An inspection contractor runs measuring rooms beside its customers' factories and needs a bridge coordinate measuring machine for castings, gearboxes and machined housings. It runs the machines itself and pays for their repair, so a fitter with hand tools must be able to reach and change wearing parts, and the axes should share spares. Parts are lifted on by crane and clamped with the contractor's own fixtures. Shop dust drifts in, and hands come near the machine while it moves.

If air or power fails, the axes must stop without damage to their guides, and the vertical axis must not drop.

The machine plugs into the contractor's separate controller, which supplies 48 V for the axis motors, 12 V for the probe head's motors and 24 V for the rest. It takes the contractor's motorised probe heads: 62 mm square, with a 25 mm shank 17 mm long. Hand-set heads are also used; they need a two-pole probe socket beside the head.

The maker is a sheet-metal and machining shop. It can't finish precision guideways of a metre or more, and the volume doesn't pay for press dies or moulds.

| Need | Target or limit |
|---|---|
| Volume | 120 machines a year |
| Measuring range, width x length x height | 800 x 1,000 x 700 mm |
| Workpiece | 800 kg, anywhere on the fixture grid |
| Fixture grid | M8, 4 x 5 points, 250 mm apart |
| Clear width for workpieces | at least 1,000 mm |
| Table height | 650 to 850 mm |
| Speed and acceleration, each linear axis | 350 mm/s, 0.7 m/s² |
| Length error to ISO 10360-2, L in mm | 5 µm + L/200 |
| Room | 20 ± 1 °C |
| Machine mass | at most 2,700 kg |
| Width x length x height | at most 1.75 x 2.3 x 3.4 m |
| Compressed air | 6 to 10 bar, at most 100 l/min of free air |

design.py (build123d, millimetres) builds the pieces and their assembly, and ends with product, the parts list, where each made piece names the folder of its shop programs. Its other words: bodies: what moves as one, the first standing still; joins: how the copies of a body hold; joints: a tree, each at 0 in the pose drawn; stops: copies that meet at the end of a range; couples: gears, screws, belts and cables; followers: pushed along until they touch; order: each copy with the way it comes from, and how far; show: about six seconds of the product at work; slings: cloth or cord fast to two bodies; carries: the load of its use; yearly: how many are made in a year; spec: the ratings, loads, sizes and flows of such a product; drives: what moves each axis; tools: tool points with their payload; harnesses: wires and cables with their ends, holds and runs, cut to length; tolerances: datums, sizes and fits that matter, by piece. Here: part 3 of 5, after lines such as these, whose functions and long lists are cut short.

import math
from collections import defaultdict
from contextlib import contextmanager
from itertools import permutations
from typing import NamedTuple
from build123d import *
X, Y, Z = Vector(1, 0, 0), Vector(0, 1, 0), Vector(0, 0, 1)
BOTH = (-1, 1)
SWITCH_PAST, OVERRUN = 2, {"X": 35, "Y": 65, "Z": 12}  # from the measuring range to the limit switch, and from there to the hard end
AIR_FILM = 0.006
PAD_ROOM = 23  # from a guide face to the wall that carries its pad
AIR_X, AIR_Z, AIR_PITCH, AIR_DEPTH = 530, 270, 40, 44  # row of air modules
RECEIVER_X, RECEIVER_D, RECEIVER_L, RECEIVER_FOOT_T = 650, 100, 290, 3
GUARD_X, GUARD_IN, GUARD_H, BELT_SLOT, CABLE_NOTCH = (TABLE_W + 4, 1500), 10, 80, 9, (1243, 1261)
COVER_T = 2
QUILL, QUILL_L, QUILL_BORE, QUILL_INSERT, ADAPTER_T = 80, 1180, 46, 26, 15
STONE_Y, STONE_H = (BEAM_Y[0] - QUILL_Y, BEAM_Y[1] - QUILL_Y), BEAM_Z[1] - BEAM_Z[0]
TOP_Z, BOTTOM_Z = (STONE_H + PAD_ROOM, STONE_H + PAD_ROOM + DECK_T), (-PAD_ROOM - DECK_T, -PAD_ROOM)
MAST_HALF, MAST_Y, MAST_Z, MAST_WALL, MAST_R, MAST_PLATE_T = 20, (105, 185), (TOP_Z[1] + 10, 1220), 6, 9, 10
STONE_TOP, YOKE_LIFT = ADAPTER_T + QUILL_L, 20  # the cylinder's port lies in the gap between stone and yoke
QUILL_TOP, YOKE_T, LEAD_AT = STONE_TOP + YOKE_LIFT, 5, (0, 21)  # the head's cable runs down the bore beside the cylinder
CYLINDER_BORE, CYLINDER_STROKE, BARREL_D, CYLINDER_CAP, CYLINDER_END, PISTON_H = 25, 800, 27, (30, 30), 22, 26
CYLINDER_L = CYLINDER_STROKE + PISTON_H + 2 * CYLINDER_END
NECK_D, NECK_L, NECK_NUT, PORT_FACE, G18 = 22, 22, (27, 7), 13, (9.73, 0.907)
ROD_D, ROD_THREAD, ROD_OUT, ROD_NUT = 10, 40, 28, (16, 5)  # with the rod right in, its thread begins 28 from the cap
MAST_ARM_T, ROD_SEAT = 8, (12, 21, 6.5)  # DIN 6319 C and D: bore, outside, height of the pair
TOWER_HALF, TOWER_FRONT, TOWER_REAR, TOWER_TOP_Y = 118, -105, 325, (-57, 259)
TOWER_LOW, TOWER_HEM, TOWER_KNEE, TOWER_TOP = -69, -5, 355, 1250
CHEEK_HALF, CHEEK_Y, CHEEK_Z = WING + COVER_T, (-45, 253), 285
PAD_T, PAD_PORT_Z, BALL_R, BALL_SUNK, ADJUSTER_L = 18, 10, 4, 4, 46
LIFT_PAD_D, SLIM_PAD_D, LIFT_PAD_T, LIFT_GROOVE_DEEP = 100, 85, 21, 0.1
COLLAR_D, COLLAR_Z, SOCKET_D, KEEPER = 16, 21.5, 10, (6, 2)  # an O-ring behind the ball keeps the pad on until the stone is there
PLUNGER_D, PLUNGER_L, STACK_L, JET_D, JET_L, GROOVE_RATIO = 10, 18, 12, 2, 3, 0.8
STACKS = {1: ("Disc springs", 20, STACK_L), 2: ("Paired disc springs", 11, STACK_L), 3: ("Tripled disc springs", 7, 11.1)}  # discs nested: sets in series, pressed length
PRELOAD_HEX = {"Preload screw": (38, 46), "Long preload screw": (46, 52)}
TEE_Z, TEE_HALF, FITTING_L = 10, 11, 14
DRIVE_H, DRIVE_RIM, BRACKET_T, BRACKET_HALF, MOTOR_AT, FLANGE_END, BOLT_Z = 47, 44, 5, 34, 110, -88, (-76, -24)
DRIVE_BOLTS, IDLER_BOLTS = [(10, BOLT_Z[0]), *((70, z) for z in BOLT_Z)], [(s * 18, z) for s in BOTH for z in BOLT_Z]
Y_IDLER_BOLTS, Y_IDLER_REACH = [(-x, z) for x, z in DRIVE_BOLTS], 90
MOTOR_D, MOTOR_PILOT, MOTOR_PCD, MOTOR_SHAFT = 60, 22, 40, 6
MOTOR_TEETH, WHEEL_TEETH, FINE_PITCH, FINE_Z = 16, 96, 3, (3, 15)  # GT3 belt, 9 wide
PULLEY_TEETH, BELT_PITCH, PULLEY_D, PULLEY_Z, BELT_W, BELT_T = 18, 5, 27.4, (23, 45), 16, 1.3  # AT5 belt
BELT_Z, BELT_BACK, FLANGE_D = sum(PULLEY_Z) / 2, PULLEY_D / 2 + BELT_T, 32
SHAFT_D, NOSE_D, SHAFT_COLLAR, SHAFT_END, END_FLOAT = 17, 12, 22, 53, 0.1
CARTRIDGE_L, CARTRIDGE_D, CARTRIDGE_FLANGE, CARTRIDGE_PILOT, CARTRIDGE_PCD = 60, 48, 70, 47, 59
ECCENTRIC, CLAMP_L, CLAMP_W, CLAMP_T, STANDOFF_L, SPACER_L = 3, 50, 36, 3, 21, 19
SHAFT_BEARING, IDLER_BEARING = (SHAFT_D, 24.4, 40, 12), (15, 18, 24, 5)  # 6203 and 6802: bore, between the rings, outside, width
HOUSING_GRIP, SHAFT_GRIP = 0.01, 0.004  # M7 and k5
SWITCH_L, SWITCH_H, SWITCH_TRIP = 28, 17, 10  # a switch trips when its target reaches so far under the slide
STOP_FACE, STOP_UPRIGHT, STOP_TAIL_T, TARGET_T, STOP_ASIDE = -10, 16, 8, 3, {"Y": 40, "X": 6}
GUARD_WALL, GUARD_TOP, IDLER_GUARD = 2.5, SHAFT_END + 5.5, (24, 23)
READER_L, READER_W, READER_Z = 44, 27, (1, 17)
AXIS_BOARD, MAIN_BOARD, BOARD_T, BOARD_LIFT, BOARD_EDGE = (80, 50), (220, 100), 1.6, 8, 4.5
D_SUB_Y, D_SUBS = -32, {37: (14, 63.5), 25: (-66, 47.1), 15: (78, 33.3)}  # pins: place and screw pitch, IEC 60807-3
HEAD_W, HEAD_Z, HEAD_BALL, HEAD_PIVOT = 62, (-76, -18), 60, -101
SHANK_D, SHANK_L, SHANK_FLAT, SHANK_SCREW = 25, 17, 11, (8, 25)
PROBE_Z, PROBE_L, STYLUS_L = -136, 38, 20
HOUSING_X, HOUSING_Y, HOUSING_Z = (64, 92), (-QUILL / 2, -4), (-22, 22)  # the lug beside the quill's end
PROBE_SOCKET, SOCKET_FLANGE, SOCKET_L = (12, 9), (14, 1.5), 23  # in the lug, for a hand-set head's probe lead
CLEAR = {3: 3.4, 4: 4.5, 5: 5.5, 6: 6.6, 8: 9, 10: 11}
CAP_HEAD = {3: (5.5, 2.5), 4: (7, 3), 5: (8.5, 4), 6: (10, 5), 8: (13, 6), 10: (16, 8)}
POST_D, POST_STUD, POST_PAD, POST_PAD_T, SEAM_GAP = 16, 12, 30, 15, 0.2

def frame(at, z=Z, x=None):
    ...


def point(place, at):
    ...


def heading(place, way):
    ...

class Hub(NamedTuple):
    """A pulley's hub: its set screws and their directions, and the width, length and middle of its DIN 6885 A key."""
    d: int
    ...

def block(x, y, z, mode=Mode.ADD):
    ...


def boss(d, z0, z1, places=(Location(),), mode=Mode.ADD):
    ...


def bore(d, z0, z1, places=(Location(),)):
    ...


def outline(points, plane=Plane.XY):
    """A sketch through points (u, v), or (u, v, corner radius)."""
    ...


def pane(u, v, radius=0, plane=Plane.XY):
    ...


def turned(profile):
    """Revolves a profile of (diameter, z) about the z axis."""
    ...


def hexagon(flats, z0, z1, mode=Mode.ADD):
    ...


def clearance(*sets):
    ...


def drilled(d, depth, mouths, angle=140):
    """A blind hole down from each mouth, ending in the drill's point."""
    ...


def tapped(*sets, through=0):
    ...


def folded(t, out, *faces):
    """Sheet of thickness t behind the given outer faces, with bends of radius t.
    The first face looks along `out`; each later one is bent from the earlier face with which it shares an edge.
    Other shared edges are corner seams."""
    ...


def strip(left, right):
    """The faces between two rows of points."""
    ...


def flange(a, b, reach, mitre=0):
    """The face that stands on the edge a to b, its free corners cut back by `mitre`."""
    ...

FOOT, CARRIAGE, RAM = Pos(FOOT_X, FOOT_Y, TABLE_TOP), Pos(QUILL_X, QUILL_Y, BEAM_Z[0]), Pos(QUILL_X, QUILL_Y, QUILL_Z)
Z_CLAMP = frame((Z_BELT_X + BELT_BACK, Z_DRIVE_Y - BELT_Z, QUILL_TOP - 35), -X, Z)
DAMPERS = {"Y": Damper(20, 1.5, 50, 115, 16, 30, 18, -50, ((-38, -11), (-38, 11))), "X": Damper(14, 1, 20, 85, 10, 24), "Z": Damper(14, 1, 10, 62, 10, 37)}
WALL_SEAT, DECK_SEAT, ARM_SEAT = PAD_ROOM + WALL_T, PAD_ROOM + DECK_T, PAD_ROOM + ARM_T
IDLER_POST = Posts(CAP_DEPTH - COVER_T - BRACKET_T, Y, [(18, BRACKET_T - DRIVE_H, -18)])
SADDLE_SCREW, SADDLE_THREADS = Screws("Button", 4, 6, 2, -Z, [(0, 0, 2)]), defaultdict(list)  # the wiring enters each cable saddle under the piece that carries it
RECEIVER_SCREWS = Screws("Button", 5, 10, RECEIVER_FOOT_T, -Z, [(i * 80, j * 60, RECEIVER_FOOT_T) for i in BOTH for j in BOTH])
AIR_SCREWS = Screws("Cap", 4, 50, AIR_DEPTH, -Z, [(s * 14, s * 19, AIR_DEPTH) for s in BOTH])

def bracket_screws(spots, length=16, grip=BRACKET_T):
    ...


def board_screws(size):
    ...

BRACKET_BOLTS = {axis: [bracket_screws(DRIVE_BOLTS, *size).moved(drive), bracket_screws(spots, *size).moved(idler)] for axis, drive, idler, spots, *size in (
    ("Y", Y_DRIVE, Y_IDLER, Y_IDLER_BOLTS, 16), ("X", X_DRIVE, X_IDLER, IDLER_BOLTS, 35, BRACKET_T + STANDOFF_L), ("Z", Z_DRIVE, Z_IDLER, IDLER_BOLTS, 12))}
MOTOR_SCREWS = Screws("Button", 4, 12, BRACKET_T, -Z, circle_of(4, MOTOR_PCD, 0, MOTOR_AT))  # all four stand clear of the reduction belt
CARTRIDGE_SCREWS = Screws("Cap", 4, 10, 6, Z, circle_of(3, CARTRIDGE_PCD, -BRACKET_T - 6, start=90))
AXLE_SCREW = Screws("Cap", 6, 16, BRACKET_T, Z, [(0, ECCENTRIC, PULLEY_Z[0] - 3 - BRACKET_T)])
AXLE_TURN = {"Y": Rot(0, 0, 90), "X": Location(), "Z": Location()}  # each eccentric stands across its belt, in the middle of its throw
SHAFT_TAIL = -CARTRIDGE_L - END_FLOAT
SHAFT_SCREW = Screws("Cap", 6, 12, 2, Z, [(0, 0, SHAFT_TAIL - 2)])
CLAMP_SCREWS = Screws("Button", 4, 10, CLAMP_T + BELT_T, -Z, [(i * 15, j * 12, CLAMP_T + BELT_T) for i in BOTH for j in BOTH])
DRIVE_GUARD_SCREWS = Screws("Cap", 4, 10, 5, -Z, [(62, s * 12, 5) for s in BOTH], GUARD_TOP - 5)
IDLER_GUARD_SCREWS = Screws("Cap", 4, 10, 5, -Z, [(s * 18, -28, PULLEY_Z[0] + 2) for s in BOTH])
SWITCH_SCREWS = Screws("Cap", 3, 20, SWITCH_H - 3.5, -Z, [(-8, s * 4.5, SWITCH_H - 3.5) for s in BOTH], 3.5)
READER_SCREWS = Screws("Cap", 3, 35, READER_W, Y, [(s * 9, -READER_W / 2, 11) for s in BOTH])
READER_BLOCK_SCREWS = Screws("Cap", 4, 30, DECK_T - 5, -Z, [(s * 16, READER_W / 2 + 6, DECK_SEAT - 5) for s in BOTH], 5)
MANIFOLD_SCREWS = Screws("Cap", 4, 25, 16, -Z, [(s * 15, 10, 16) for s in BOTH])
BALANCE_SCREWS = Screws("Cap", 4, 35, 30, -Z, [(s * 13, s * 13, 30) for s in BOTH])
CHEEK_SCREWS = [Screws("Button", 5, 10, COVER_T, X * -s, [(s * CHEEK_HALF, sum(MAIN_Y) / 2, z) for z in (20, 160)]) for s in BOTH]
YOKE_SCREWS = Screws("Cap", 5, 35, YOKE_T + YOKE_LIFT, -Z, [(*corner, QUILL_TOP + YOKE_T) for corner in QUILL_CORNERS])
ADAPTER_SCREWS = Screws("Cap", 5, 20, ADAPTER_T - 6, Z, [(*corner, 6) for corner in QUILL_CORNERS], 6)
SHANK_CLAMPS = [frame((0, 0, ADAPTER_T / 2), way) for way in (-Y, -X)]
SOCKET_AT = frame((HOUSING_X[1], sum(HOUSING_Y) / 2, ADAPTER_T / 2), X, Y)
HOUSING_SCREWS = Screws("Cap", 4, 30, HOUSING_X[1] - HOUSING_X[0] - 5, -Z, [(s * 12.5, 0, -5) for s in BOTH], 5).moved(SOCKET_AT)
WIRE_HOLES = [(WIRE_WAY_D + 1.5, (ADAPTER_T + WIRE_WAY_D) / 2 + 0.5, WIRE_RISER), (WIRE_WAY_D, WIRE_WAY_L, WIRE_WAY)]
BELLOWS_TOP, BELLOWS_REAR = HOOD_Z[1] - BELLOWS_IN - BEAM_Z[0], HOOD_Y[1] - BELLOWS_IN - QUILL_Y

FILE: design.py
def make_cheek(side):
    out, root = BOTH[side] * CHEEK_HALF, BOTH[side] * (TOWER_HALF + COVER_T)
    (front, rear), lintel = CHEEK_Y, TOP_Z[1] + 2
    wall = [(out, y, z) for y, z in ((front, TOWER_HEM), (front, CHEEK_Z), (rear, CHEEK_Z), (rear, lintel), (STONE_Y[0] - 10, lintel), (STONE_Y[0] - 10, TOWER_HEM))]
    rim = [(root, TOWER_FRONT, TOWER_HEM), (root, TOWER_FRONT, TOWER_KNEE), (root, rear, TOWER_KNEE), (root, rear, lintel)]
    with BuildPart() as part:
        folded(COVER_T, X * out, wall, *strip(wall[:4], rim))
        clearance(CHEEK_SCREWS[side])
    return part.part


def make_bellows_collar():
    """Closes the gap between bellows and tower behind the cheek."""
    profile = [(CHEEK_Y[1], BELLOWS_TOP), (BELLOWS_REAR, BELLOWS_TOP), (BELLOWS_REAR, TOWER_HEM)]
    with BuildPart() as part:
        folded(COVER_T, Z, *strip(*([(x, y, z) for y, z in profile] for x in (TOWER_HALF + 0.5, CHEEK_HALF))))
    return part.part


# ======== Quill and its balance cylinder. A cylinder of this stroke finds room under the tower only inside the quill
def make_quill():
    half = (-QUILL / 2, QUILL / 2)
    with BuildPart() as part:
        block(half, half, (ADAPTER_T, STONE_TOP))
        chamfer(part.edges(), 1)
        bore(QUILL_BORE, ADAPTER_T, STONE_TOP)
        chamfer(part.edges().filter_by(GeomType.CIRCLE), 2)
        tapped(YOKE_SCREWS, ADAPTER_SCREWS)
    return part.part


def make_head_adapter():
    """Two set screws clamp the 25 mm shank of a 62 mm indexing head. Its arm carries the socket housing, and is drilled for the socket's wires."""
    half, (front, rear) = QUILL / 2, HOUSING_Y
    with BuildPart() as part:
        extrude(outline([(-half, front, 2), (HOUSING_X[0], front), (HOUSING_X[0], rear), (half, rear, 7), (half, half, 2), (-half, half, 2)]), ADAPTER_T)
        bore(SHANK_D, 0, ADAPTER_T)
        bore(SHANK_SCREW[0], 0, half, SHANK_CLAMPS)
        clearance(ADAPTER_SCREWS)
        tapped(HOUSING_SCREWS)
        for d, depth, mouth in WIRE_HOLES:
            drilled(d, depth + 1, [mouth * Pos(0, 0, 1)], 118)
    return part.part


def make_socket_housing():
    width = HOUSING_X[1] - HOUSING_X[0]
    with BuildPart() as part:
        extrude(pane(HOUSING_Y, HOUSING_Z, 3, Plane.YZ.offset(HOUSING_X[0])), width)
        bore(PROBE_SOCKET[0], -width, 0, [SOCKET_AT])
        clearance(HOUSING_SCREWS)
    return part.part


def make_probe_socket():
    (d, threaded), (rim, proud) = PROBE_SOCKET, SOCKET_FLANGE
    with BuildPart() as part:
        turned([(0, -SOCKET_L), (d - 2, -SOCKET_L), (d - 2, -threaded), (d, -threaded), (d, 0), (rim, 0), (rim, proud - 0.5), (rim - 1, proud), (d - 3, proud), (d - 3, 1 - threaded), (0, 1 - threaded)])
    return part.part


LOOP_X, LOOP_Y, YOKE_EYE = (56, 86), 66, 9  # where hose and head cable leave the yoke


def make_quill_yoke():
    """Ties the quill to cylinder, belt and cable loop; its tongue trips the limit switches and meets the dampers."""
    x, y, edge, tip = Z_CLAMP.position.X, Z_CLAMP.position.Y, QUILL / 2, MAST_Y[0] - SWITCH_H - 2
    deck_points = [(x, y - CLAMP_W / 2), (x, y + CLAMP_W / 2), (-15, y + CLAMP_W / 2), (-15, tip), (15, tip), (22, LOOP_Y - 18), (42, LOOP_Y - 18), (42, LOOP_Y), (100, LOOP_Y), (100, edge),
                   (edge, 10), (edge, -edge), (2 - edge, -edge), (2 - edge, y - CLAMP_W / 2)]
    top = [(u, v, QUILL_TOP + YOKE_T) for u, v in deck_points]
    with BuildPart() as part:
        folded(YOKE_T, Z, top, flange(top[0], top[1], Z * -66), flange(top[7], top[8], Z * -45))
        bore(NECK_D + 0.4, QUILL_TOP, QUILL_TOP + YOKE_T)
        bore(YOKE_EYE, QUILL_TOP, QUILL_TOP + YOKE_T, [Pos(*LEAD_AT)])
        clearance(YOKE_SCREWS)
        tapped(CLAMP_SCREWS.moved(Z_CLAMP), *SADDLE_THREADS["Quill yoke"], through=YOKE_T)
    return part.part


def make_yoke_grommet():
    """Grips the head's cable, which hangs from it."""
    lip, hole = YOKE_EYE + 2, 5.8
    with BuildPart() as part:
        turned([(hole, -2), (YOKE_EYE, -2), (lip, 0), (YOKE_EYE, 0), (YOKE_EYE, YOKE_T), (lip, YOKE_T), (lip, YOKE_T + 2), (hole, YOKE_T + 2)])
    return part.part


YOKE_SPACER = (CLEAR[YOKE_SCREWS.d], 16, YOKE_LIFT)
CYLINDER_PORT, CYLINDER_VENT = (frame((PORT_FACE, 0, z), X, Y) for z in (-YOKE_LIFT / 2, YOKE_LIFT / 2 - CYLINDER_L))


def make_yoke_spacer():
    return ring(*YOKE_SPACER)


def make_balance_cylinder():
    """Its M22 x 1.5 nose is clamped in the yoke. Air on the rod side lifts it with 41 N a bar; the lower port breathes into the quill's bore."""
    (cap, length), guide = CYLINDER_CAP, ROD_D + 0.1
    outside = [(0, -CYLINDER_L), (cap - 2, -CYLINDER_L), (cap, 1 - CYLINDER_L), (cap, length - CYLINDER_L), (BARREL_D, length - CYLINDER_L), (BARREL_D, -length), (cap, -length),
               (cap, 0), (NECK_D, 0), (NECK_D, NECK_L - 1), (NECK_D - 2, NECK_L)]
    inside = [(guide, NECK_L), (guide, -5), (ROD_D + 3, -5), (ROD_D + 3, -CYLINDER_END), (CYLINDER_BORE, -CYLINDER_END), (CYLINDER_BORE, CYLINDER_END - CYLINDER_L),
              (ROD_D + 3, CYLINDER_END - CYLINDER_L), (ROD_D + 3, 5 - CYLINDER_L), (0, 5 - CYLINDER_L)]
    with BuildPart() as part:
        turned(outside + inside)
        for d, z0, z1 in ((16, 0, cap), (G18[0], -5.5, 0), (4, -PORT_FACE, 0)):
            bore(d, z0, z1, [CYLINDER_PORT, CYLINDER_VENT])
    return part.part


def make_balance_cylinder_rod():
    """From its M10 x 1.25 tip down. At the quill's hard ends the piston keeps 33 and 39 mm from the caps."""
    top = -ROD_THREAD - ROD_OUT - CYLINDER_END - CYLINDER_STROKE
    with BuildPart() as part:
        boss(ROD_D, top, 0)
        boss(CYLINDER_BORE - 0.1, top - PISTON_H, top)
        chamfer(part.edges().sort_by(Axis.Z)[-1], 0.8)
    return part.part


def make_cylinder_fitting():
    with BuildPart() as part:
        boss(G18[0], -4.5, 0)
        hexagon(13, 0, 6)
        boss(11.5, 6, FITTING_L)
        bore(4, -4.5, FITTING_L)
    return part.part


def make_spherical_seat():
    inside, outside, height = ROD_SEAT
    with BuildPart() as part:
        turned([(inside, 0), (outside, 0), (outside, 4.2), (outside - 3, 4.2), (outside, 5.5), (outside, height), (ROD_D + 0.5, height), (ROD_D + 0.5, 2.5), (inside, 2.5)])
    return part.part


# ======== Probe head
WRIST_HALF = 13


def make_head_body():
    """Its socket lies in the end of the shank, whose sunk flats clock and keep it."""
    half = (-HEAD_W / 2, HEAD_W / 2)
    with BuildPart() as part:
        block(half, half, HEAD_Z)
        revolve(outline([(0, HEAD_Z[0]), (28, HEAD_Z[0]), (38, HEAD_Z[0] + 14, 12), (38, HEAD_Z[1] - 8, 8), (31, HEAD_Z[1]), (0, HEAD_Z[1])], Plane.XZ), Axis.Z, mode=Mode.INTERSECT)
        boss(50, HEAD_Z[1], 0)
        boss(15, HEAD_Z[1] - 14, -2, [Pos(24, 24)])
        turned([(0, 0), (SHANK_D - 0.03, 0), (SHANK_D - 0.03, SHANK_L - 1), (SHANK_D - 2, SHANK_L), (0, SHANK_L)])
        bore(SHANK_SCREW[0] + 1, SHANK_FLAT, SHANK_D, SHANK_CLAMPS)
        boss(7, 0, 1, [frame((0, half[0], sum(HEAD_Z) / 2), -Y)])
        bore(30.1, HEAD_Z[0], HEAD_Z[0] + 12)
        bore(40.1, HEAD_Z[0] + 12, HEAD_Z[0] + 22)
    return part.part


def make_head_swivel():
    with BuildPart() as part:
        with Locations((0, 0, HEAD_PIVOT)):
            Sphere(HEAD_BALL / 2)
        bore(HEAD_BALL, HEAD_Z[0] - 0.1, 0)
        boss(46, HEAD_PIVOT + 15, HEAD_Z[0] - 0.1)
        boss(30, HEAD_Z[0] - 1, HEAD_Z[0] + 13)
        boss(40, HEAD_Z[0] + 12.05, HEAD_Z[0] + 21.9)
        slot = [(40, -40), (40, 0), (22, 0), (10, 21), (-40, 24), (-40, -40)]
        extrude(outline([(y, z + HEAD_PIVOT) for y, z in slot], Plane.YZ), WRIST_HALF + 0.1, both=True, mode=Mode.SUBTRACT)
        bore(12.1, -HEAD_BALL, HEAD_BALL, [frame((0, 0, HEAD_PIVOT), X)])
    return part.part


def make_head_wrist():
    with BuildPart() as part:
        boss(34, -WRIST_HALF, WRIST_HALF, [frame((0, 0, HEAD_PIVOT), X)])
        boss(12, -HEAD_BALL / 2, HEAD_BALL / 2, [frame((0, 0, HEAD_PIVOT), X)])
        turned([(0, PROBE_Z), (14, PROBE_Z), (25, PROBE_Z + 7), (25, HEAD_PIVOT), (0, HEAD_PIVOT)])
        bore(8, PROBE_Z, PROBE_Z + 7)
    return part.part


def make_touch_probe():
    """M8 probe thread above, M2 stylus thread below."""
    with BuildPart() as part:
        turned([(0, 5), (8, 5), (8, 0), (13.2, 0), (13.2, -17), (12, -17.5), (13.2, -18), (13.2, 4 - PROBE_L), (5, -PROBE_L), (0, -PROBE_L)])
        bore(2, -PROBE_L, 4 - PROBE_L)
    return part.part


def make_stylus():
    with BuildPart() as part:
        turned([(0, 3), (2, 3), (2, 0), (3, 0), (3, -4), (1.5, -6), (1.5, 3 - STYLUS_L), (0, 3 - STYLUS_L)])
        with Locations((0, 0, 2 - STYLUS_L)):
            Sphere(2)
    return part.part


# ======== Air bearings
SEAT_Z = PAD_T - BALL_SUNK + BALL_R - BALL_R * math.sqrt(2)  # point of the 90 degree ball seat
GROOVE_DEEP, GALLERY_SHORT = 0.07, 1  # the vee grooves hold 3 to 12 % of the film's volume, so the film damps and doesn't hammer


def groove_radius(d):
    return round(d * GROOVE_RATIO / 2)


def pad_thickness(d):
    """The bridge's lift pads, two in the foot and one in the slim leg, are thicker, so that they stay flat under their load."""
    return LIFT_PAD_T if d in (LIFT_PAD_D, SLIM_PAD_D) else PAD_T


def groove_depth(d):
    """Deeper grooves feed the wide ring of a lift pad."""
    return LIFT_GROOVE_DEEP if d in (LIFT_PAD_D, SLIM_PAD_D) else GROOVE_DEEP


def make_air_pad(d):
    """Air enters by the M5 side port and passes the jet in the middle; four fine vee grooves lead it to a fifth that rings the face."""
    t, ring, deep, port = pad_thickness(d), groove_radius(d), groove_depth(d), [frame((d / 2, 0, PAD_PORT_Z), X)]
    vee = [(-2 * deep, -deep), (2 * deep, -deep), (0, deep)]
    socket = [(SOCKET_D + 1, COLLAR_Z), (SOCKET_D, COLLAR_Z - 0.5), (SOCKET_D, SEAT_Z + SOCKET_D / 2), (0, SEAT_Z)]
    with BuildPart() as part:
        turned([(0, 0), (d - 0.6, 0), (d, 0.3), (d, t - 2), (d - 4, t), (COLLAR_D, t), (COLLAR_D, COLLAR_Z), *socket])
        revolve(outline([(ring + u, v) for u, v in vee], Plane.XZ), Axis.Z, mode=Mode.SUBTRACT)
        for s in BOTH:
            extrude(outline(vee, Plane.XZ.rotated((0, 0, 45 * s))), ring, both=True, mode=Mode.SUBTRACT)
        bore(JET_D, 0, PAD_PORT_Z)
        bore(9, -1, 0, port)
        bore(5, -6, 0, port)
        drilled(4.2, d / 2 - GALLERY_SHORT, port)
    return part.part


def make_pad_keeper():
    with BuildPart() as part:
        Torus(sum(KEEPER) / 2, KEEPER[1] / 2)
    return part.part


def make_air_jet():
    """The 0.2 mm jewel is drawn as a plain 0.5 mm bore"""
    with BuildPart() as part:
        boss(JET_D - 0.04, 0, JET_L)
        bore(0.5, 0, JET_L)
    return part.part


def ball_ended(shank):
    """A ball tip at z = 0 on the given profile, with the keeper's groove behind it."""
    with BuildSketch(Plane.XZ) as sketch:
        with BuildLine():
            RadiusArc((0, 0), (BALL_R, BALL_R), -BALL_R)
            Polyline((BALL_R, BALL_R), *[(d / 2, z) for d, z in shank], (0, shank[-1][1]), (0, 0))
        make_face()
    revolve(sketch.sketch, Axis.Z)
    revolve(pane((KEEPER_ROOT / 2, BALL_R), KEEPER_Z, plane=Plane.XZ), Axis.Z, mode=Mode.SUBTRACT)


KEEPER_ROOT, KEEPER_Z = 6.5, (4.5, 7)
ADJUSTER = [(8, 8), (10, 8), (12, 9), (12, ADJUSTER_L)]
PLUNGER = [(8, 8), (PLUNGER_D, 9), (PLUNGER_D, PLUNGER_L)]
PRELOAD_FROM, PRELOAD_FLATS, KEY, KEY_DEPTH, SPRING_BORE = 9, 12, 6, 6, PLUNGER_D + 0.3
PRELOAD_NOSE = [(14.4, PRELOAD_FROM), (16, PRELOAD_FROM + 0.8)]


def make_pad_adjuster():
    """M12 x 1."""
    with BuildPart() as part:
        ball_ended(ADJUSTER)
        hexagon(KEY, ADJUSTER_L - KEY_DEPTH, ADJUSTER_L, Mode.SUBTRACT)
        bore(KEY + 0.1, ADJUSTER_L - KEY_DEPTH - 2, ADJUSTER_L)
    return part.part


def preload_tail(piece):
    start, end = PRELOAD_HEX[piece]
    return [(16, start - 1), (14, start), (14, end - 1), (PRELOAD_FLATS - 0.4, end)]


def make_preload_screw(piece):
    """M16 x 1; it holds the greased disc springs and the plunger, and never points down. An open spanner takes its hexagon from the side."""
    start, end = PRELOAD_HEX[piece]
    with BuildPart() as part:
        turned([(0, PRELOAD_FROM), *PRELOAD_NOSE, *preload_tail(piece), (0, end)])
        with Locations((0, 0, start)), PolarLocations(PRELOAD_FLATS / 2, 6):
            Box(4, 16, end - start, align=(Align.MIN, Align.CENTER, Align.MIN), mode=Mode.SUBTRACT)
        bore(SPRING_BORE, PRELOAD_FROM, PLUNGER_L + STACK_L)
    return part.part


def make_plunger():
    with BuildPart() as part:
        ball_ended(PLUNGER)
    return part.part


def make_disc_springs(nested):
    """20 single discs pressed from 15 mm give 270 N, 11 pairs from 13.75 give 550 N, and 7 triples from 12.25 give 850 N. The stack is drawn as one solid"""
    _, count, length = STACKS[nested]
    rise = length / count
    with BuildPart() as part:
        boss(PLUNGER_D, 0, length)
        bore(5.2, 0, length)
        for k in range(2, count, 2):
            revolve(outline([(3.2, k * rise), (5.1, k * rise - 0.1), (5.1, k * rise + 0.1)], Plane.XZ), Axis.Z, mode=Mode.SUBTRACT)
    return part.part


def make_pad_fitting(last):
    """A push-in tee; the last pad of a line has an elbow."""
    run = [frame((0, 0, TEE_Z), X)]
    with BuildPart() as part:
        boss(5, -3.5, 0)
        boss(7.5, 0, TEE_Z)
        boss(8, -TEE_HALF, 4.5 if last else TEE_HALF, run)
        bore(2, -3.5, TEE_Z)
        bore(2.5, -TEE_HALF, 2 if last else TEE_HALF, run)
    return part.part


def make_straight_fitting(hose):
    with BuildPart() as part:
        boss(5, -3, 0)
        boss(8, 0, 3)
        boss(hose + 4.5, 3, FITTING_L)
        bore(2.5, -3, FITTING_L)
    return part.part


MANIFOLD_X, MANIFOLD_Y, MANIFOLD_T, MANIFOLD_DEPTHS = (-24, 22), (-10, 16), 16, (16, 10, 10, 39)
MANIFOLD_PORTS = [frame((x, y, MANIFOLD_T / 2), way) for x, y, way in ((0, MANIFOLD_Y[1], Y), (-12, MANIFOLD_Y[0], -Y), (12, MANIFOLD_Y[0], -Y), (MANIFOLD_X[0], 0, -X))]


def make_manifold():
    """One inlet and three outlets, M5, on a drilled gallery."""
    with BuildPart() as part:
        extrude(pane(MANIFOLD_X, MANIFOLD_Y, 2), MANIFOLD_T)
        bore(5, -5, 0, MANIFOLD_PORTS)
        for port, depth in zip(MANIFOLD_PORTS, MANIFOLD_DEPTHS):
            bore(4.2, -depth, 0, [port])
        clearance(MANIFOLD_SCREWS)
    return part.part


G14, AIR_OUTLET = (13.16, 1.337), frame((0, 25, AIR_DEPTH / 2), Y)


def make_air_module(knob=0, bowl=0, gauge=False, coil=0, outlet=False):
    """One block of the air service row; y is up, z points away from the panel."""
    up = [frame((0, 0, AIR_DEPTH / 2), Y)]
    with BuildPart() as part:
        extrude(pane((-AIR_PITCH / 2, AIR_PITCH / 2), (-25, 25), 3), AIR_DEPTH)
        if knob:
            boss(30, -25 - knob, -25, up)
        if bowl:
            boss(36, -25 - bowl, -25, up)
            boss(10, -37 - bowl, -25, up)
        if gauge:
            boss(27, AIR_DEPTH, AIR_DEPTH + 14)
        if coil:
            block((-11, 11), (-25 - coil, -25), (7, 37))
        bore(G14[0], -AIR_PITCH / 2, AIR_PITCH / 2, [frame((0, 0, AIR_DEPTH / 2), X)])
        if outlet:
            bore(5, 0, 25, up)
        clearance(AIR_SCREWS)
    return part.part


AXIS_STATIONS = [Pos(-k * AIR_PITCH, 0) for k in range(3)]


def make_axis_regulators():
    """A manifold regulator of three stations: Y, X and Z."""
    station = make_air_module(knob=35, gauge=True, outlet=True)
    with BuildPart() as part:
        with Locations(*AXIS_STATIONS):
            add(station)
    return part.part


def make_air_end(inlet):
    """The ends of the row, G1/4: a coupling plug for the supply hose, or a blanking plug."""
    with BuildPart() as part:
        boss(G14[0], -8, 0)
        hexagon(17, 0, 6)
        if inlet:
            boss(12, 6, 26)
            bore(7.2, -8, 26)
    return part.part


RECEIVER_PORT = frame((-RECEIVER_L / 2, 0, RECEIVER_D / 2 + 5), -X)


def make_air_receiver():
    """If air or power fails, it keeps the pads afloat for 3 seconds; the axes stand within one."""
    with BuildPart() as part:
        boss(RECEIVER_D, -RECEIVER_L, 0, [RECEIVER_PORT])
        fillet(part.edges().filter_by(GeomType.CIRCLE), 25)
        for x in {at[0] for at in RECEIVER_SCREWS.at}:
            block((x - 12, x + 12), (-70, 70), (0, RECEIVER_FOOT_T))
            block((x - 12, x + 12), (-15, 15), (0, 8))
        bore(RECEIVER_D - 16, 2 - RECEIVER_L + 6, -8, [RECEIVER_PORT])
        bore(5, -8, 0, [RECEIVER_PORT])
        clearance(RECEIVER_SCREWS)
    return part.part


BALANCE_PORTS = [frame(way * 18 + Z * 15, way) for way in (-Y, Y, X)]  # inlet, outlet and gauge port
BALANCE_SWITCH_L = 30


def make_balance_switch():
    with BuildPart() as part:
        boss(5, -4, 0)
        hexagon(14, 0, 6)
        boss(13, 6, BALANCE_SWITCH_L)
    return part.part


def make_balance_regulator():
    with BuildPart() as part:
        extrude(pane((-18, 18), (-18, 18), 3), 30)
        turned([(0, 30), (26, 30), (22, 55), (8, 55), (8, 62), (24, 62), (24, 72), (0, 72)])
        bore(5, -6, 0, BALANCE_PORTS)
        bore(2.5, -18, 0, BALANCE_PORTS)
        clearance(BALANCE_SCREWS)
    return part.part


# ======== Drives
def angle_bracket(z, back, reach, height):
    """Its upright's pulley side lies at z; its flange lies on the mounting face."""
    upright = [(x, y, z) for x, y in ((-back, -DRIVE_H), (reach, -DRIVE_H), (reach, height - 14), (reach - 14, height), (14 - back, height), (-back, height - 14))]
    folded(BRACKET_T, Z, upright, flange(upright[0], upright[1], Z * (FLANGE_END - z)))


def make_drive_bracket():
    """The motor slides in slots to tension the reduction belt."""
    with BuildPart() as part:
        angle_bracket(0, DRIVE_RIM, MOTOR_AT + 32, DRIVE_RIM)
        bore(CARTRIDGE_PILOT + 0.3, -BRACKET_T, 0)
        with BuildSketch():
            with Locations((MOTOR_AT, 0)):
                SlotCenterToCenter(2, MOTOR_PILOT + 0.3)
            with Locations(*MOTOR_SCREWS.at):
                SlotCenterToCenter(2, CLEAR[4])
        extrude(amount=-BRACKET_T, mode=Mode.SUBTRACT)
        tapped(CARTRIDGE_SCREWS, DRIVE_GUARD_SCREWS, through=BRACKET_T)
        clearance(bracket_screws(DRIVE_BOLTS))
    return part.part

def make_idler_bracket():
    with BuildPart() as part:
        angle_bracket(AXLE_Z[0], BRACKET_HALF, BRACKET_HALF, IDLER_GUARD[1])
        clearance(bracket_screws(IDLER_BOLTS), AXLE_SCREW)
        tapped(IDLER_GUARD_SCREWS, through=BRACKET_T)
    return part.part


def make_y_idler_bracket():
    """Wide, because the Y belt bends it and its bolts must stand well inside the stone's edges."""
    with BuildPart() as part:
        angle_bracket(AXLE_Z[0], Y_IDLER_REACH, BRACKET_HALF, IDLER_GUARD[1])
        clearance(bracket_screws(Y_IDLER_BOLTS), AXLE_SCREW.moved(AXLE_TURN["Y"]), IDLER_POST.studs._replace(grip=BRACKET_T))
    return part.part


def belt_slots(side, z):
    for s in BOTH:
        block((0, side * 60), (s * (PULLEY_D - BELT_SLOT) / 2, s * (PULLEY_D + BELT_SLOT) / 2), (z, PULLEY_Z[1]), Mode.SUBTRACT)


def pear(big, small, mode=Mode.ADD):
    """The outline round a circle at the shaft and one at the motor."""
    lean = math.asin((big - small) / MOTOR_AT)
    a, b = ((x + r * math.sin(lean), r * math.cos(lean)) for x, r in ((0, big), (MOTOR_AT, small)))
    edges = [Edge.make_three_point_arc(a, (-big, 0), (a[0], -a[1])), Edge.make_line((a[0], -a[1]), (b[0], -b[1])), Edge.make_three_point_arc((b[0], -b[1]), (MOTOR_AT + small, 0), b), Edge.make_line(b, a)]
    add(Face(Wire(edges)), mode=mode)


def make_drive_guard():
    """Covers the X pulleys, which a hand can reach from under the beam."""
    with BuildPart() as part:
        for inset, mode in ((0, Mode.ADD), (GUARD_WALL, Mode.SUBTRACT)):
            with BuildSketch():
                pear(52 - inset, 28 - inset)
            extrude(amount=GUARD_TOP - inset, mode=mode)
        boss(13, 0, GUARD_TOP, [Pos(x, y) for x, y, _ in DRIVE_GUARD_SCREWS.at])
        belt_slots(-1, 0)
        clearance(DRIVE_GUARD_SCREWS)
    return part.part


def make_idler_guard():
    (x, y), base = IDLER_GUARD, Plane.XY.offset(AXLE_Z[0])
    with BuildPart() as part:
        extrude(pane((-x, x), (-35, 0), 3, base), IDLER_GUARD_SCREWS.grip)
        for inset, mode in ((0, Mode.ADD), (GUARD_WALL, Mode.SUBTRACT)):
            extrude(pane((inset - x, x - inset), (inset - y, y - inset), 4 - inset, base), GUARD_TOP - AXLE_Z[0] - inset, mode=mode)
        belt_slots(1, AXLE_Z[0])
        clearance(IDLER_GUARD_SCREWS)
    return part.part


CARTRIDGE = [(CARTRIDGE_PILOT - 1, 0), (CARTRIDGE_PILOT, -0.5), (CARTRIDGE_PILOT, -BRACKET_T), (CARTRIDGE_FLANGE, -BRACKET_T), (CARTRIDGE_FLANGE, -BRACKET_T - 6),
             (CARTRIDGE_D, -BRACKET_T - 6), (CARTRIDGE_D, 0.5 - CARTRIDGE_L), (CARTRIDGE_D - 1, -CARTRIDGE_L)]


def bearing_seats(bearing, z0, z1, deep):
    """The bore of a housing from z0 up to z1: a chamfered seat at each end, with a shoulder for the outer ring between."""
    d, shoulder = bearing[2] - HOUSING_GRIP, bearing[2] - 3
    return [(d + 0.6, z0), (d, z0 + 0.3), (d, z0 + deep), (shoulder, z0 + deep), (shoulder, z1 - deep), (d, z1 - deep), (d, z1 - 0.3), (d + 0.6, z1)]


def make_bearing_cartridge():
    with BuildPart() as part:
        turned(CARTRIDGE + bearing_seats(SHAFT_BEARING, -CARTRIDGE_L, 0, SHAFT_BEARING[3]))
        clearance(CARTRIDGE_SCREWS)
    return part.part


# 900 N of belt pull bend the shaft with 63 MPa and load the front bearing with 1650 N, which it bears for 190 million turns
SHOULDER_R = 0.4
SHAFT_JOURNAL = [(SHAFT_D - 1, SHAFT_TAIL), (SHAFT_D + SHAFT_GRIP, SHAFT_TAIL + 0.5), (SHAFT_D + SHAFT_GRIP, 0, SHOULDER_R), (SHAFT_COLLAR, 0)]
SHAFT_SEATS = [(SHAFT_COLLAR, FINE_Z[0]), (SHAFT_D - 0.02, FINE_Z[0], SHOULDER_R), (SHAFT_D - 0.02, PULLEY_Z[0]), (NOSE_D - 0.02, PULLEY_Z[0], SHOULDER_R),
               (NOSE_D - 0.02, SHAFT_END - 0.5), (NOSE_D - 1.02, SHAFT_END)]
PINION_HUB, WHEEL_HUB, PULLEY_HUB = Hub(13, MOTOR_SHAFT, 3, (Y, X)), Hub(32, SHAFT_D, 4, (Y,), (5, 16, 13.5)), Hub(25, NOSE_D, 4, (Y,), (4, 22, 40))


def parallel_key(hub, mode):
    width, length, z = hub.key
    with BuildSketch(Plane(origin=(0, hub.keyseat, z), x_dir=Z, z_dir=Y)) as sketch:
        SlotOverall(length, width)
    extrude(sketch.sketch, width, mode=mode)


def make_drive_shaft():
    with BuildPart() as part:
        turned([(0, SHAFT_TAIL), *SHAFT_JOURNAL, *SHAFT_SEATS, (0, SHAFT_END)])
        for hub in (WHEEL_HUB, PULLEY_HUB):
            parallel_key(hub, Mode.SUBTRACT)
        tapped(SHAFT_SCREW)
    return part.part


def make_key(hub):
    with BuildPart() as part:
        parallel_key(hub, Mode.ADD)
    return part.part


def chamfered_bore(d, z0, z1):
    revolve(outline([(0, z0), (d / 2 + 0.5, z0), (d / 2, z0 + 0.5), (d / 2, z1 - 0.5), (d / 2 + 0.5, z1), (0, z1)], Plane.XZ), Axis.Z, mode=Mode.SUBTRACT)


def make_shaft_bearing_inner():
    with BuildPart() as part:
        boss(SHAFT_BEARING[1], 0, SHAFT_BEARING[3])
        chamfered_bore(SHAFT_D, 0, SHAFT_BEARING[3])
    return part.part


def toothed_pulley(teeth, d, gap, span, flange_d, hub):
    """A catalogue pulley; gap is the width and depth of a tooth space."""
    with BuildPart() as part:
        with BuildSketch(Plane.XY.offset(span[0])):
            Circle(d / 2)
            with PolarLocations(d / 2, teeth):
                Polygon((0.2, -gap[0] / 2), (0.2, gap[0] / 2), (-gap[1], gap[0] / 4), (-gap[1], -gap[0] / 4), align=None, mode=Mode.SUBTRACT)
        extrude(amount=span[1] - span[0])
        if flange_d:
            boss(flange_d, span[0], span[0] + 1)
            boss(flange_d, span[1] - 1, span[1])
        boss(hub.d, span[1], span[1] + 8)
        chamfered_bore(hub.bore, span[0], span[1] + 8)
        bore(hub.set_screw, 0, hub.d, [frame((0, 0, span[1] + 4), way) for way in hub.ways])
        if hub.key:
            width = hub.key[0]
            block((-width / 2, width / 2), (0, hub.keyseat + width + 0.3), (span[0], span[1] + 8), Mode.SUBTRACT)
    return part.part


PINION_D, WHEEL_D = (round(teeth * FINE_PITCH / math.pi - 0.76, 1) for teeth in (MOTOR_TEETH, WHEEL_TEETH))
FINE_GAP = (2, 1.15)


def make_motor_pulley():
    return toothed_pulley(MOTOR_TEETH, PINION_D, FINE_GAP, FINE_Z, 18, PINION_HUB)


def make_reduction_pulley():
    return toothed_pulley(WHEEL_TEETH, WHEEL_D, FINE_GAP, FINE_Z, 0, WHEEL_HUB)


def make_belt_pulley():
    return toothed_pulley(PULLEY_TEETH, PULLEY_D, (3.6, 1.1), PULLEY_Z, FLANGE_D, PULLEY_HUB)


def make_reduction_belt():
    """Drawn without its teeth"""
    with BuildPart() as part:
        with BuildSketch(Plane.XY.offset(sum(FINE_Z) / 2)):
            for grow, mode in ((BELT_T, Mode.ADD), (0, Mode.SUBTRACT)):
                pear(WHEEL_D / 2 + grow, PINION_D / 2 + grow, mode)
        extrude(amount=4.5, both=True)
    return part.part


def make_long_belt(drive, idler):
    """Endless, in the frame of its drive. Drawn without its teeth"""
    far = point(drive.inverse(), idler.position)
    with BuildPart() as part:
        with BuildSketch(Plane(origin=far / 2 + Z * BELT_Z, x_dir=far, z_dir=Z)):
            SlotCenterToCenter(far.length, 2 * BELT_BACK)
            SlotCenterToCenter(far.length, PULLEY_D, mode=Mode.SUBTRACT)
        extrude(amount=BELT_W / 2, both=True)
    return part.part


def make_belt_clamp():
    with BuildPart() as part:
        extrude(pane((-CLAMP_L / 2, CLAMP_L / 2), (-CLAMP_W / 2, CLAMP_W / 2), 2, Plane.XY.offset(BELT_T)), CLAMP_T)
        with BuildSketch(Plane.XY.offset(BELT_T)):
            with GridLocations(BELT_PITCH, 0, 9, 1):
                SlotCenterToCenter(BELT_W, 3, rotation=90)
        extrude(amount=1.2, mode=Mode.SUBTRACT)
        clearance(CLAMP_SCREWS)
    return part.part


ROLLER_RIM, AXLE_Z, AXLE_HEAD, AXLE_FLATS = 2, (PULLEY_Z[0] - 3, PULLEY_Z[1] - 1), (22, 7), 19
AXLE = [(IDLER_BEARING[0] - 1, AXLE_Z[0]), (IDLER_BEARING[0] + SHAFT_GRIP, AXLE_Z[0] + 0.5), (IDLER_BEARING[0] + SHAFT_GRIP, AXLE_Z[1]), (17.5, AXLE_Z[1]), (17.5, AXLE_Z[1] + 2),
        (AXLE_HEAD[0], AXLE_Z[1] + 2), (AXLE_HEAD[0], AXLE_Z[1] + AXLE_HEAD[1])]


def make_idler_roller():
    low, high = PULLEY_Z
    with BuildPart() as part:
        turned([(FLANGE_D, high), (FLANGE_D, high - ROLLER_RIM), (PULLEY_D, high - ROLLER_RIM), (PULLEY_D, low + ROLLER_RIM), (FLANGE_D, low + ROLLER_RIM), (FLANGE_D, low)]
               + bearing_seats(IDLER_BEARING, low, high, IDLER_BEARING[3] + 1))
    return part.part


def make_idler_axle():
    """Turned about its off-centre screw, it gives the belt 6 mm of slack or takes up as much."""
    with BuildPart() as part:
        turned([(0, AXLE[0][1]), *AXLE, (0, AXLE[-1][1])])
        for s in BOTH:
            block((s * AXLE_FLATS / 2, s * AXLE_FLATS), (-AXLE_FLATS, AXLE_FLATS), (AXLE[-2][1], AXLE[-1][1]), Mode.SUBTRACT)
        tapped(AXLE_SCREW)
    return part.part


def ring(inside, outside, length):
    with BuildPart() as part:
        boss(outside, 0, length)
        bore(inside, 0, length)
    return part.part


IDLER_SPACER, SPACER, STANDOFF = (IDLER_BEARING[0] + 0.2, 17.6, 4 - END_FLOAT), (CLEAR[6], 18, SPACER_L), (CLEAR[6], 22, STANDOFF_L)


def make_idler_spacer():
    return ring(*IDLER_SPACER)


def make_spacer():
    return ring(*SPACER)


def make_standoff():
    return ring(*STANDOFF)


MOTOR_L, MOTOR_SOCKET_AT, MOTOR_SOCKET_L = {"Y": 150, "X": 110, "Z": 150}, (-15, 0), 8
MOTOR_SOCKETS = {"Y": ("M12 5", 13), "X": ("M12 5", 13), "Z": ("M17 7", 17)}  # plug and outside diameter
MOTOR_FACE = MOTOR_SCREWS.moved(Pos(-MOTOR_AT, 0))


def make_motor(axis):
    """DC servo; the tachogenerator, and on Z the brake, lie under the rear cap, which has an M12 socket, or with the brake an M17."""
    rear = -BRACKET_T - MOTOR_L[axis]
    with BuildPart() as part:
        turned([(0, -3), (MOTOR_PILOT, -3), (MOTOR_PILOT, -BRACKET_T), (MOTOR_D, -BRACKET_T), (MOTOR_D, rear + 35), (MOTOR_D - 6, rear + 33), (MOTOR_D - 6, rear, 3), (0, rear)])
        boss(MOTOR_SOCKETS[axis][1], rear - MOTOR_SOCKET_L, rear, [Pos(*MOTOR_SOCKET_AT)])
        bore(MOTOR_SHAFT + 0.06, -20, 0)
        bore(30.1, -60, -20)
        tapped(MOTOR_FACE)
    return part.part


def make_motor_rotor():
    with BuildPart() as part:
        boss(30, -59.95, -20.05)
        boss(MOTOR_SHAFT - 0.01, -21, PULLEY_Z[0] - 0.5)
        block((-3, 3), (MOTOR_SHAFT / 2 - 0.5, 3), (FINE_Z[0], PULLEY_Z[0]), Mode.SUBTRACT)
    return part.part


# ======== Scales, switches, stops and boards
SCALE_SPARE = 45


def make_scale(ends):
    with BuildPart() as part:
        Box(ends[1] - ends[0] + 2 * SCALE_SPARE, 6, 0.2, align=(Align.CENTER, Align.CENTER, Align.MIN))
    return part.part


def make_read_head():
    with BuildPart() as part:
        block((-READER_L / 2, READER_L / 2), (-READER_W / 2, READER_W / 2), READER_Z)
        chamfer(part.edges().filter_by(Axis.Y).group_by(Axis.Z)[-1], 2)
        clearance(READER_SCREWS)
    return part.part


def make_read_head_block():
    with BuildPart() as part:
        block((-READER_L / 2, READER_L / 2), (READER_W / 2, READER_W / 2 + 12), (3, PAD_ROOM))
        tapped(READER_SCREWS, through=12)
        tapped(READER_BLOCK_SCREWS)
    return part.part


def make_limit_switch():
    with BuildPart() as part:
        extrude(pane((-SWITCH_L / 2, SWITCH_L / 2), (-SWITCH_H / 2, SWITCH_H / 2), 1), SWITCH_H)
        clearance(SWITCH_SCREWS)
    return part.part


def make_stop_block(damper):
    """The slide's hard end lies at x = 0."""
    back, top = STOP_FACE - STOP_UPRIGHT, round(damper.height + 0.8 * damper.d)
    shape = [(damper.tail, 0), (STOP_FACE, 0), (STOP_FACE, top, 1), (back, top, 3), (back, STOP_TAIL_T, 6.5), (damper.tail, STOP_TAIL_T, 1)]
    with BuildPart() as part:
        extrude(outline(shape, Plane.XZ), damper.half, both=True)
        bore(damper.d, back - 7, STOP_FACE, [damper.place])
        clearance(damper.screws())
    return part.part


def make_switch_target(axis):
    """Clamped under a stop block; its slots set where the limit switch trips."""
    damper, near, far, tip = DAMPERS[axis], STOP_ASIDE[axis] - 10, STOP_ASIDE[axis] + 10, OVERRUN[axis] + SWITCH_TRIP
    tail, half = damper.tail - 4, damper.half
    with BuildPart() as part:
        extrude(outline([(tail, -half, 2), (STOP_FACE, -half), (-5, near), (tip, near, 2), (tip, far, 2), (-30, far), (tail, half, 2)]), TARGET_T)
        with BuildSketch():
            with Locations(*damper.spots):
                SlotCenterToCenter(4, CLEAR[damper.screws().d])
        extrude(amount=TARGET_T, mode=Mode.SUBTRACT)
    return part.part


BUTTON_L, DAMPER_ROD, DAMPER_GUIDE = 8, 5, 30


def make_damper(damper):
    """Threaded all along; its nose is the hard stop, into which the button sinks."""
    with BuildPart() as part:
        boss(damper.d, -damper.length, 0)
        bore(damper.button + 0.4, -BUTTON_L - 0.5, 0)
        bore(DAMPER_ROD + 0.06, -DAMPER_GUIDE - damper.stroke - 1, 0)
    return part.part


def make_damper_rod(damper):
    with BuildPart() as part:
        boss(DAMPER_ROD, -DAMPER_GUIDE, damper.stroke)
        boss(damper.button, damper.stroke - BUTTON_L, damper.stroke)
    return part.part


def bare_board(size, holes=()):
    with BuildPart() as part:
        Box(*size, BOARD_T, align=(Align.CENTER, Align.CENTER, Align.MIN))
        bore(3.2, -BOARD_T, 0, [*board_screws(size).places(), *holes])
    return part.part


def make_axis_board():
    return bare_board(AXIS_BOARD)


def make_interface_board():
    return bare_board(MAIN_BOARD, [Pos(x + s * pitch / 2, D_SUB_Y, BOARD_T) for x, pitch in D_SUBS.values() for s in BOTH])


def make_board_spacer():
    with BuildPart() as part:
        hexagon(5.5, 0, BOARD_LIFT)
        boss(3, -6, 0)
        bore(3, 2, BOARD_LIFT)
    return part.part


MOUNT, MOUNT_H = 15, 5


def make_tie_saddle():
    """The bundle runs along x over the screw's head; the tie passes under both bridges."""
    half = MOUNT / 2
    with BuildPart() as part:
        extrude(pane((-half, half), (-half, half), 2), SADDLE_SCREW.grip)
        for s in BOTH:
            block((-5.5, 5.5), (s * 4.2, s * half), (SADDLE_SCREW.grip, MOUNT_H))
        block((-3.5, 3.5), (-half, half), (SADDLE_SCREW.grip, MOUNT_H - 1.3), Mode.SUBTRACT)
        clearance(SADDLE_SCREW)
    return part.part


def make_toggle_switch():
    with BuildPart() as part:
        block((-7, 7), (-11, 11), (-COVER_T - 16, -COVER_T))
        boss(12, -COVER_T, 9)
        boss(5, 0, 36, [frame((0, 0, 6), Y * 0.5 + Z)])
    return part.part


# ======== Standard parts
def make_screw(kind, d, length):
    with BuildPart() as part:
        if kind == "Cap":
            (head, key), height = CAP_HEAD[d], d
            turned([(0, -length), (0.8 * d, -length), (d, 0.1 * d - length), (d, 0), (head, 0), (head, 0.9 * d), (0.9 * head, d), (0, d)])
        else:
            key, height = {4: 2.5, 5: 3, 6: 4}[d], 0.55 * d
            turned([(0, -length), (0.8 * d, -length), (d, 0.1 * d - length), (d, 0), (1.9 * d, 0), (1.9 * d, 0.08 * d), (1.6 * d, 0.3 * d), (0.8 * d, height), (0, height)])
        hexagon(key, 0.45 * height, height, Mode.SUBTRACT)
    return part.part


def make_set_screw(d, length):
    with BuildPart() as part:
        boss(d, -length, 0)
        hexagon(d / 2, -2, 0, Mode.SUBTRACT)
    return part.part


def make_dowel(s):
    with BuildPart() as part:
        boss(s.d, 0, s.length)
        chamfer(part.edges().filter_by(GeomType.CIRCLE), s.d / 10)
    return part.part


def make_nut(d, flats, height):
    with BuildPart() as part:
        hexagon(flats, 0, height)
        bore(d, 0, height)
    return part.part


# ======== Assembly: each call places a copy, gives it its body and adds its step to the order
PLACES, BODIES, JOINS, ORDER, JOINTS, COUPLES, DRIVES, HARNESSES = defaultdict(list), defaultdict(list), [], [], [], [], [], []
SCREW_SIZES, FITTED, FOLLOWERS, BENCHES = {}, {}, [], {}  # BENCHES: the pieces that get their cable saddles before they are fitted
STRIKERS = {"Y": "Bearing foot-1", "X": "Carriage top-1", "Z": "Quill yoke-1"}


class Bench(NamedTuple):
    body: str
    place: Location = Location()
    steps: list = ORDER

    def on(self, place=Location(), body=None):
        return Bench(body or self.body, self.place * place, self.steps)

    def copy(self, piece, place=Location(), body=None):
        PLACES[piece].append(self.place * place)
        BODIES[body or self.body].append(f"{piece}-{len(PLACES[piece])}")
        return BODIES[body or self.body][-1]

    def step(self, names, come, travel):
        if isinstance(come, str):
            self.steps.append({"put": names, "in_place": come})
        elif isinstance(come, list):
            self.steps.append({"put": names, "path": [heading(self.place, move) for move in come]})
        else:
            self.steps.append({"put": names, "from": heading(self.place, come), "travel": travel} if self.steps else {"put": names})

    def put(self, piece, place=Location(), come=Z, travel=60, body=None, **joins):
        name = self.copy(piece, place, body)
        self.step([name], come, travel)
        JOINS.extend([name, other, kind] for kind, others in joins.items() for other in others)
        return name

    def screw(self, *sets):
        for s in sets:
            SCREW_SIZES[s.name] = s
            for place in s.places():
                name = self.put(s.name, place, -s.way, s.length + s.sunk + 1)
        return name

    def bolt(self, s):
        self.screw(s)
        for at in s.at:
            self.put(f"Nut M{s.d}", frame(Vector(at) + s.way * s.grip, s.way), s.way, 2 * s.d)

    def dowel(self, s, host):
        for at in s.at:
            self.put(f"Dowel {s.d}x{s.length}", frame(at, s.way), -s.way, s.length + 1, press=[host])

    def posts(self, *sets):
        for posts in sets:
            for at in posts.at:
                self.put(f"Cover post {posts.length}", frame(at, posts.out), posts.out, POST_STUD + 1)

    def post_pads(self, host, *sets):
        for posts in sets:
            for at in posts.at:
                self.put("Post pad", frame(at, -posts.out), posts.out, 10, weld=[host])

    @contextmanager
    def group(self, name, come=Z, travel=100):
        aside = self._replace(steps=[])
        yield aside
        first = not self.steps
        self.steps.append({"group": name, "steps": aside.steps})
        self.step(["@" + name], come, travel)
        if first:
            self.steps[-1] = {"put": ["@" + name]}


BASE, BRIDGE = Bench("base"), Bench("bridge")
LEG, SLIDE, PINOLE = Bench("bridge", FOOT), Bench("carriage", CARRIAGE), Bench("quill", RAM)


def fit_pads(bench, pads):
    """Pads tilt on their ball tips and plungers give by hundredths; both are listed with the body that carries them"""
    tip = Pos(0, 0, PAD_T - BALL_SUNK)
    for pad in pads:
        at = bench.on(pad.place)
        if pad.sprung:
            stack, _, length = STACKS[pad.sprung]
            at.put("Long preload screw" if pad.seat > WALL_SEAT else "Preload screw", tip * Pos(0, 0, length - STACK_L), -Z, 46)
            at.put(stack, tip * Pos(0, 0, PLUNGER_L), -Z, 24)
            at.put("Plunger", tip, -Z, 12)
        else:
            at.put("Pad adjuster", tip, -Z, 42)
        at.put(f"Locknut M{pad.thread}", Pos(0, 0, pad.seat - AIR_FILM), Z, 20)
        at.put("Pad keeper", tip * Pos(0, 0, sum(KEEPER_Z) / 2), -Z, 8)
    for pad in pads:
        with bench.on(pad.place).group(f"air pad {len(PLACES['Air jet']) + 1}", -Z, 15) as aside:
            disc = aside.put(f"Air pad {pad.d}")
            aside.put("Air jet", Pos(0, 0, groove_depth(pad.d)), -Z, 5, glue=[disc])
            FITTED[id(pad)] = aside.put("Pad elbow" if pad.last else "Pad tee", pad.place.inverse() * pad.fitting, X, 6)


def fit_bearing(bench, size, z, come, housing, inner_body, outer_body):
    rings = [bench.copy(f"Bearing {size} {part}", Pos(0, 0, z), body) for part, body in (("inner", inner_body), ("outer", outer_body))]
    bench.step(rings, come, 10)
    JOINS.append([rings[1], housing, "press"])
    return rings[0]


def fit_drive(bench, axis, drive, idler, rated, peak):
    """Motor, 6 : 1 belt reduction, 18-tooth pulley and idler: 15 mm for a turn of the motor, and 400 N for each N m."""
    shaft_body, rotor_body, idler_body = (f"{axis} {part}" for part in ("pulley", "motor", "idler"))
    for s in BRACKET_BOLTS[axis]:
        if s.grip > BRACKET_T:
            for place in s.places():
                bench.put("Standoff", place * Pos(0, 0, -s.grip), -s.way, 10)
    with bench.on(drive).group(f"{axis} drive", Y, 80) as unit:
        unit.put("Drive bracket")
        cartridge = unit.put("Bearing cartridge", come=-Z, travel=10)
        unit.screw(CARTRIDGE_SCREWS)
        front = fit_bearing(unit, 6203, -SHAFT_BEARING[3], Z, cartridge, shaft_body, None)
        spindle, armature = unit.on(body=shaft_body), unit.on(body=rotor_body)
        shaft = spindle.put("Drive shaft", travel=40, press=[front])  # a tube backs the inner ring through the empty rear seat
        JOINS.append([shaft, fit_bearing(unit, 6203, -CARTRIDGE_L, -Z, cartridge, shaft_body, None), "press"])  # a flat ram takes both rings at once
        spindle.put("Large washer M6", SHAFT_SCREW.places()[0] * Pos(0, 0, -SHAFT_SCREW.grip), -Z, 5)
        spindle.screw(SHAFT_SCREW)
        motor = [unit.copy(f"{axis} motor", Pos(MOTOR_AT, 0)), armature.copy(f"{axis} motor rotor", Pos(MOTOR_AT, 0))]
        unit.step(motor, -Z, 30)
        pinion = armature.put("Motor pulley", Pos(MOTOR_AT, 0), Z, 22)
        for way, flat in zip(PINION_HUB.ways, (0.5, 0)):
            armature.put("Set screw M3x4", frame(Vector(MOTOR_AT, 0, FINE_Z[1] + 4) + way * (MOTOR_SHAFT / 2 - flat + 4), way), way, 6)
        wheels = []
        for piece, key, hub, span in (("Reduction pulley", "Wheel key", WHEEL_HUB, FINE_Z), ("Belt pulley", "Pulley key", PULLEY_HUB, PULLEY_Z)):
            spindle.put(key, come=Y, travel=5)
            wheels.append(spindle.put(piece, travel=SHAFT_END))
            spindle.put("Set screw M4x5", frame((0, hub.keyseat + hub.key[0] + 5, span[1] + 4), Y), Y, 8)
        short_belt = unit.put("Reduction belt", come="wound")
        unit.screw(MOTOR_SCREWS)
    bench.on(idler).put("Y idler bracket" if axis == "Y" else "Idler bracket", come=Y)
    bench.screw(*BRACKET_BOLTS[axis])
    for name, place in ((shaft_body, drive), (rotor_body, drive * Pos(MOTOR_AT, 0)), (idler_body, idler * Pos(0, 0, BELT_Z))):
        JOINTS.append({"name": name, "type": "hinge", "on": bench.body, "moves": name, "at": (bench.place * place).position, "axis": heading(bench.place * place, Z)})
    COUPLES.append({"follows": rotor_body, "drive": shaft_body, "between": [pinion, wheels[0]], "belt": short_belt})
    DRIVES.append({"joint": axis, "by": motor, "rated": rated, "peak": peak, "speed": 350, "brake": axis == "Z"})
    FITTED[axis + " pulley"] = wheels[1]
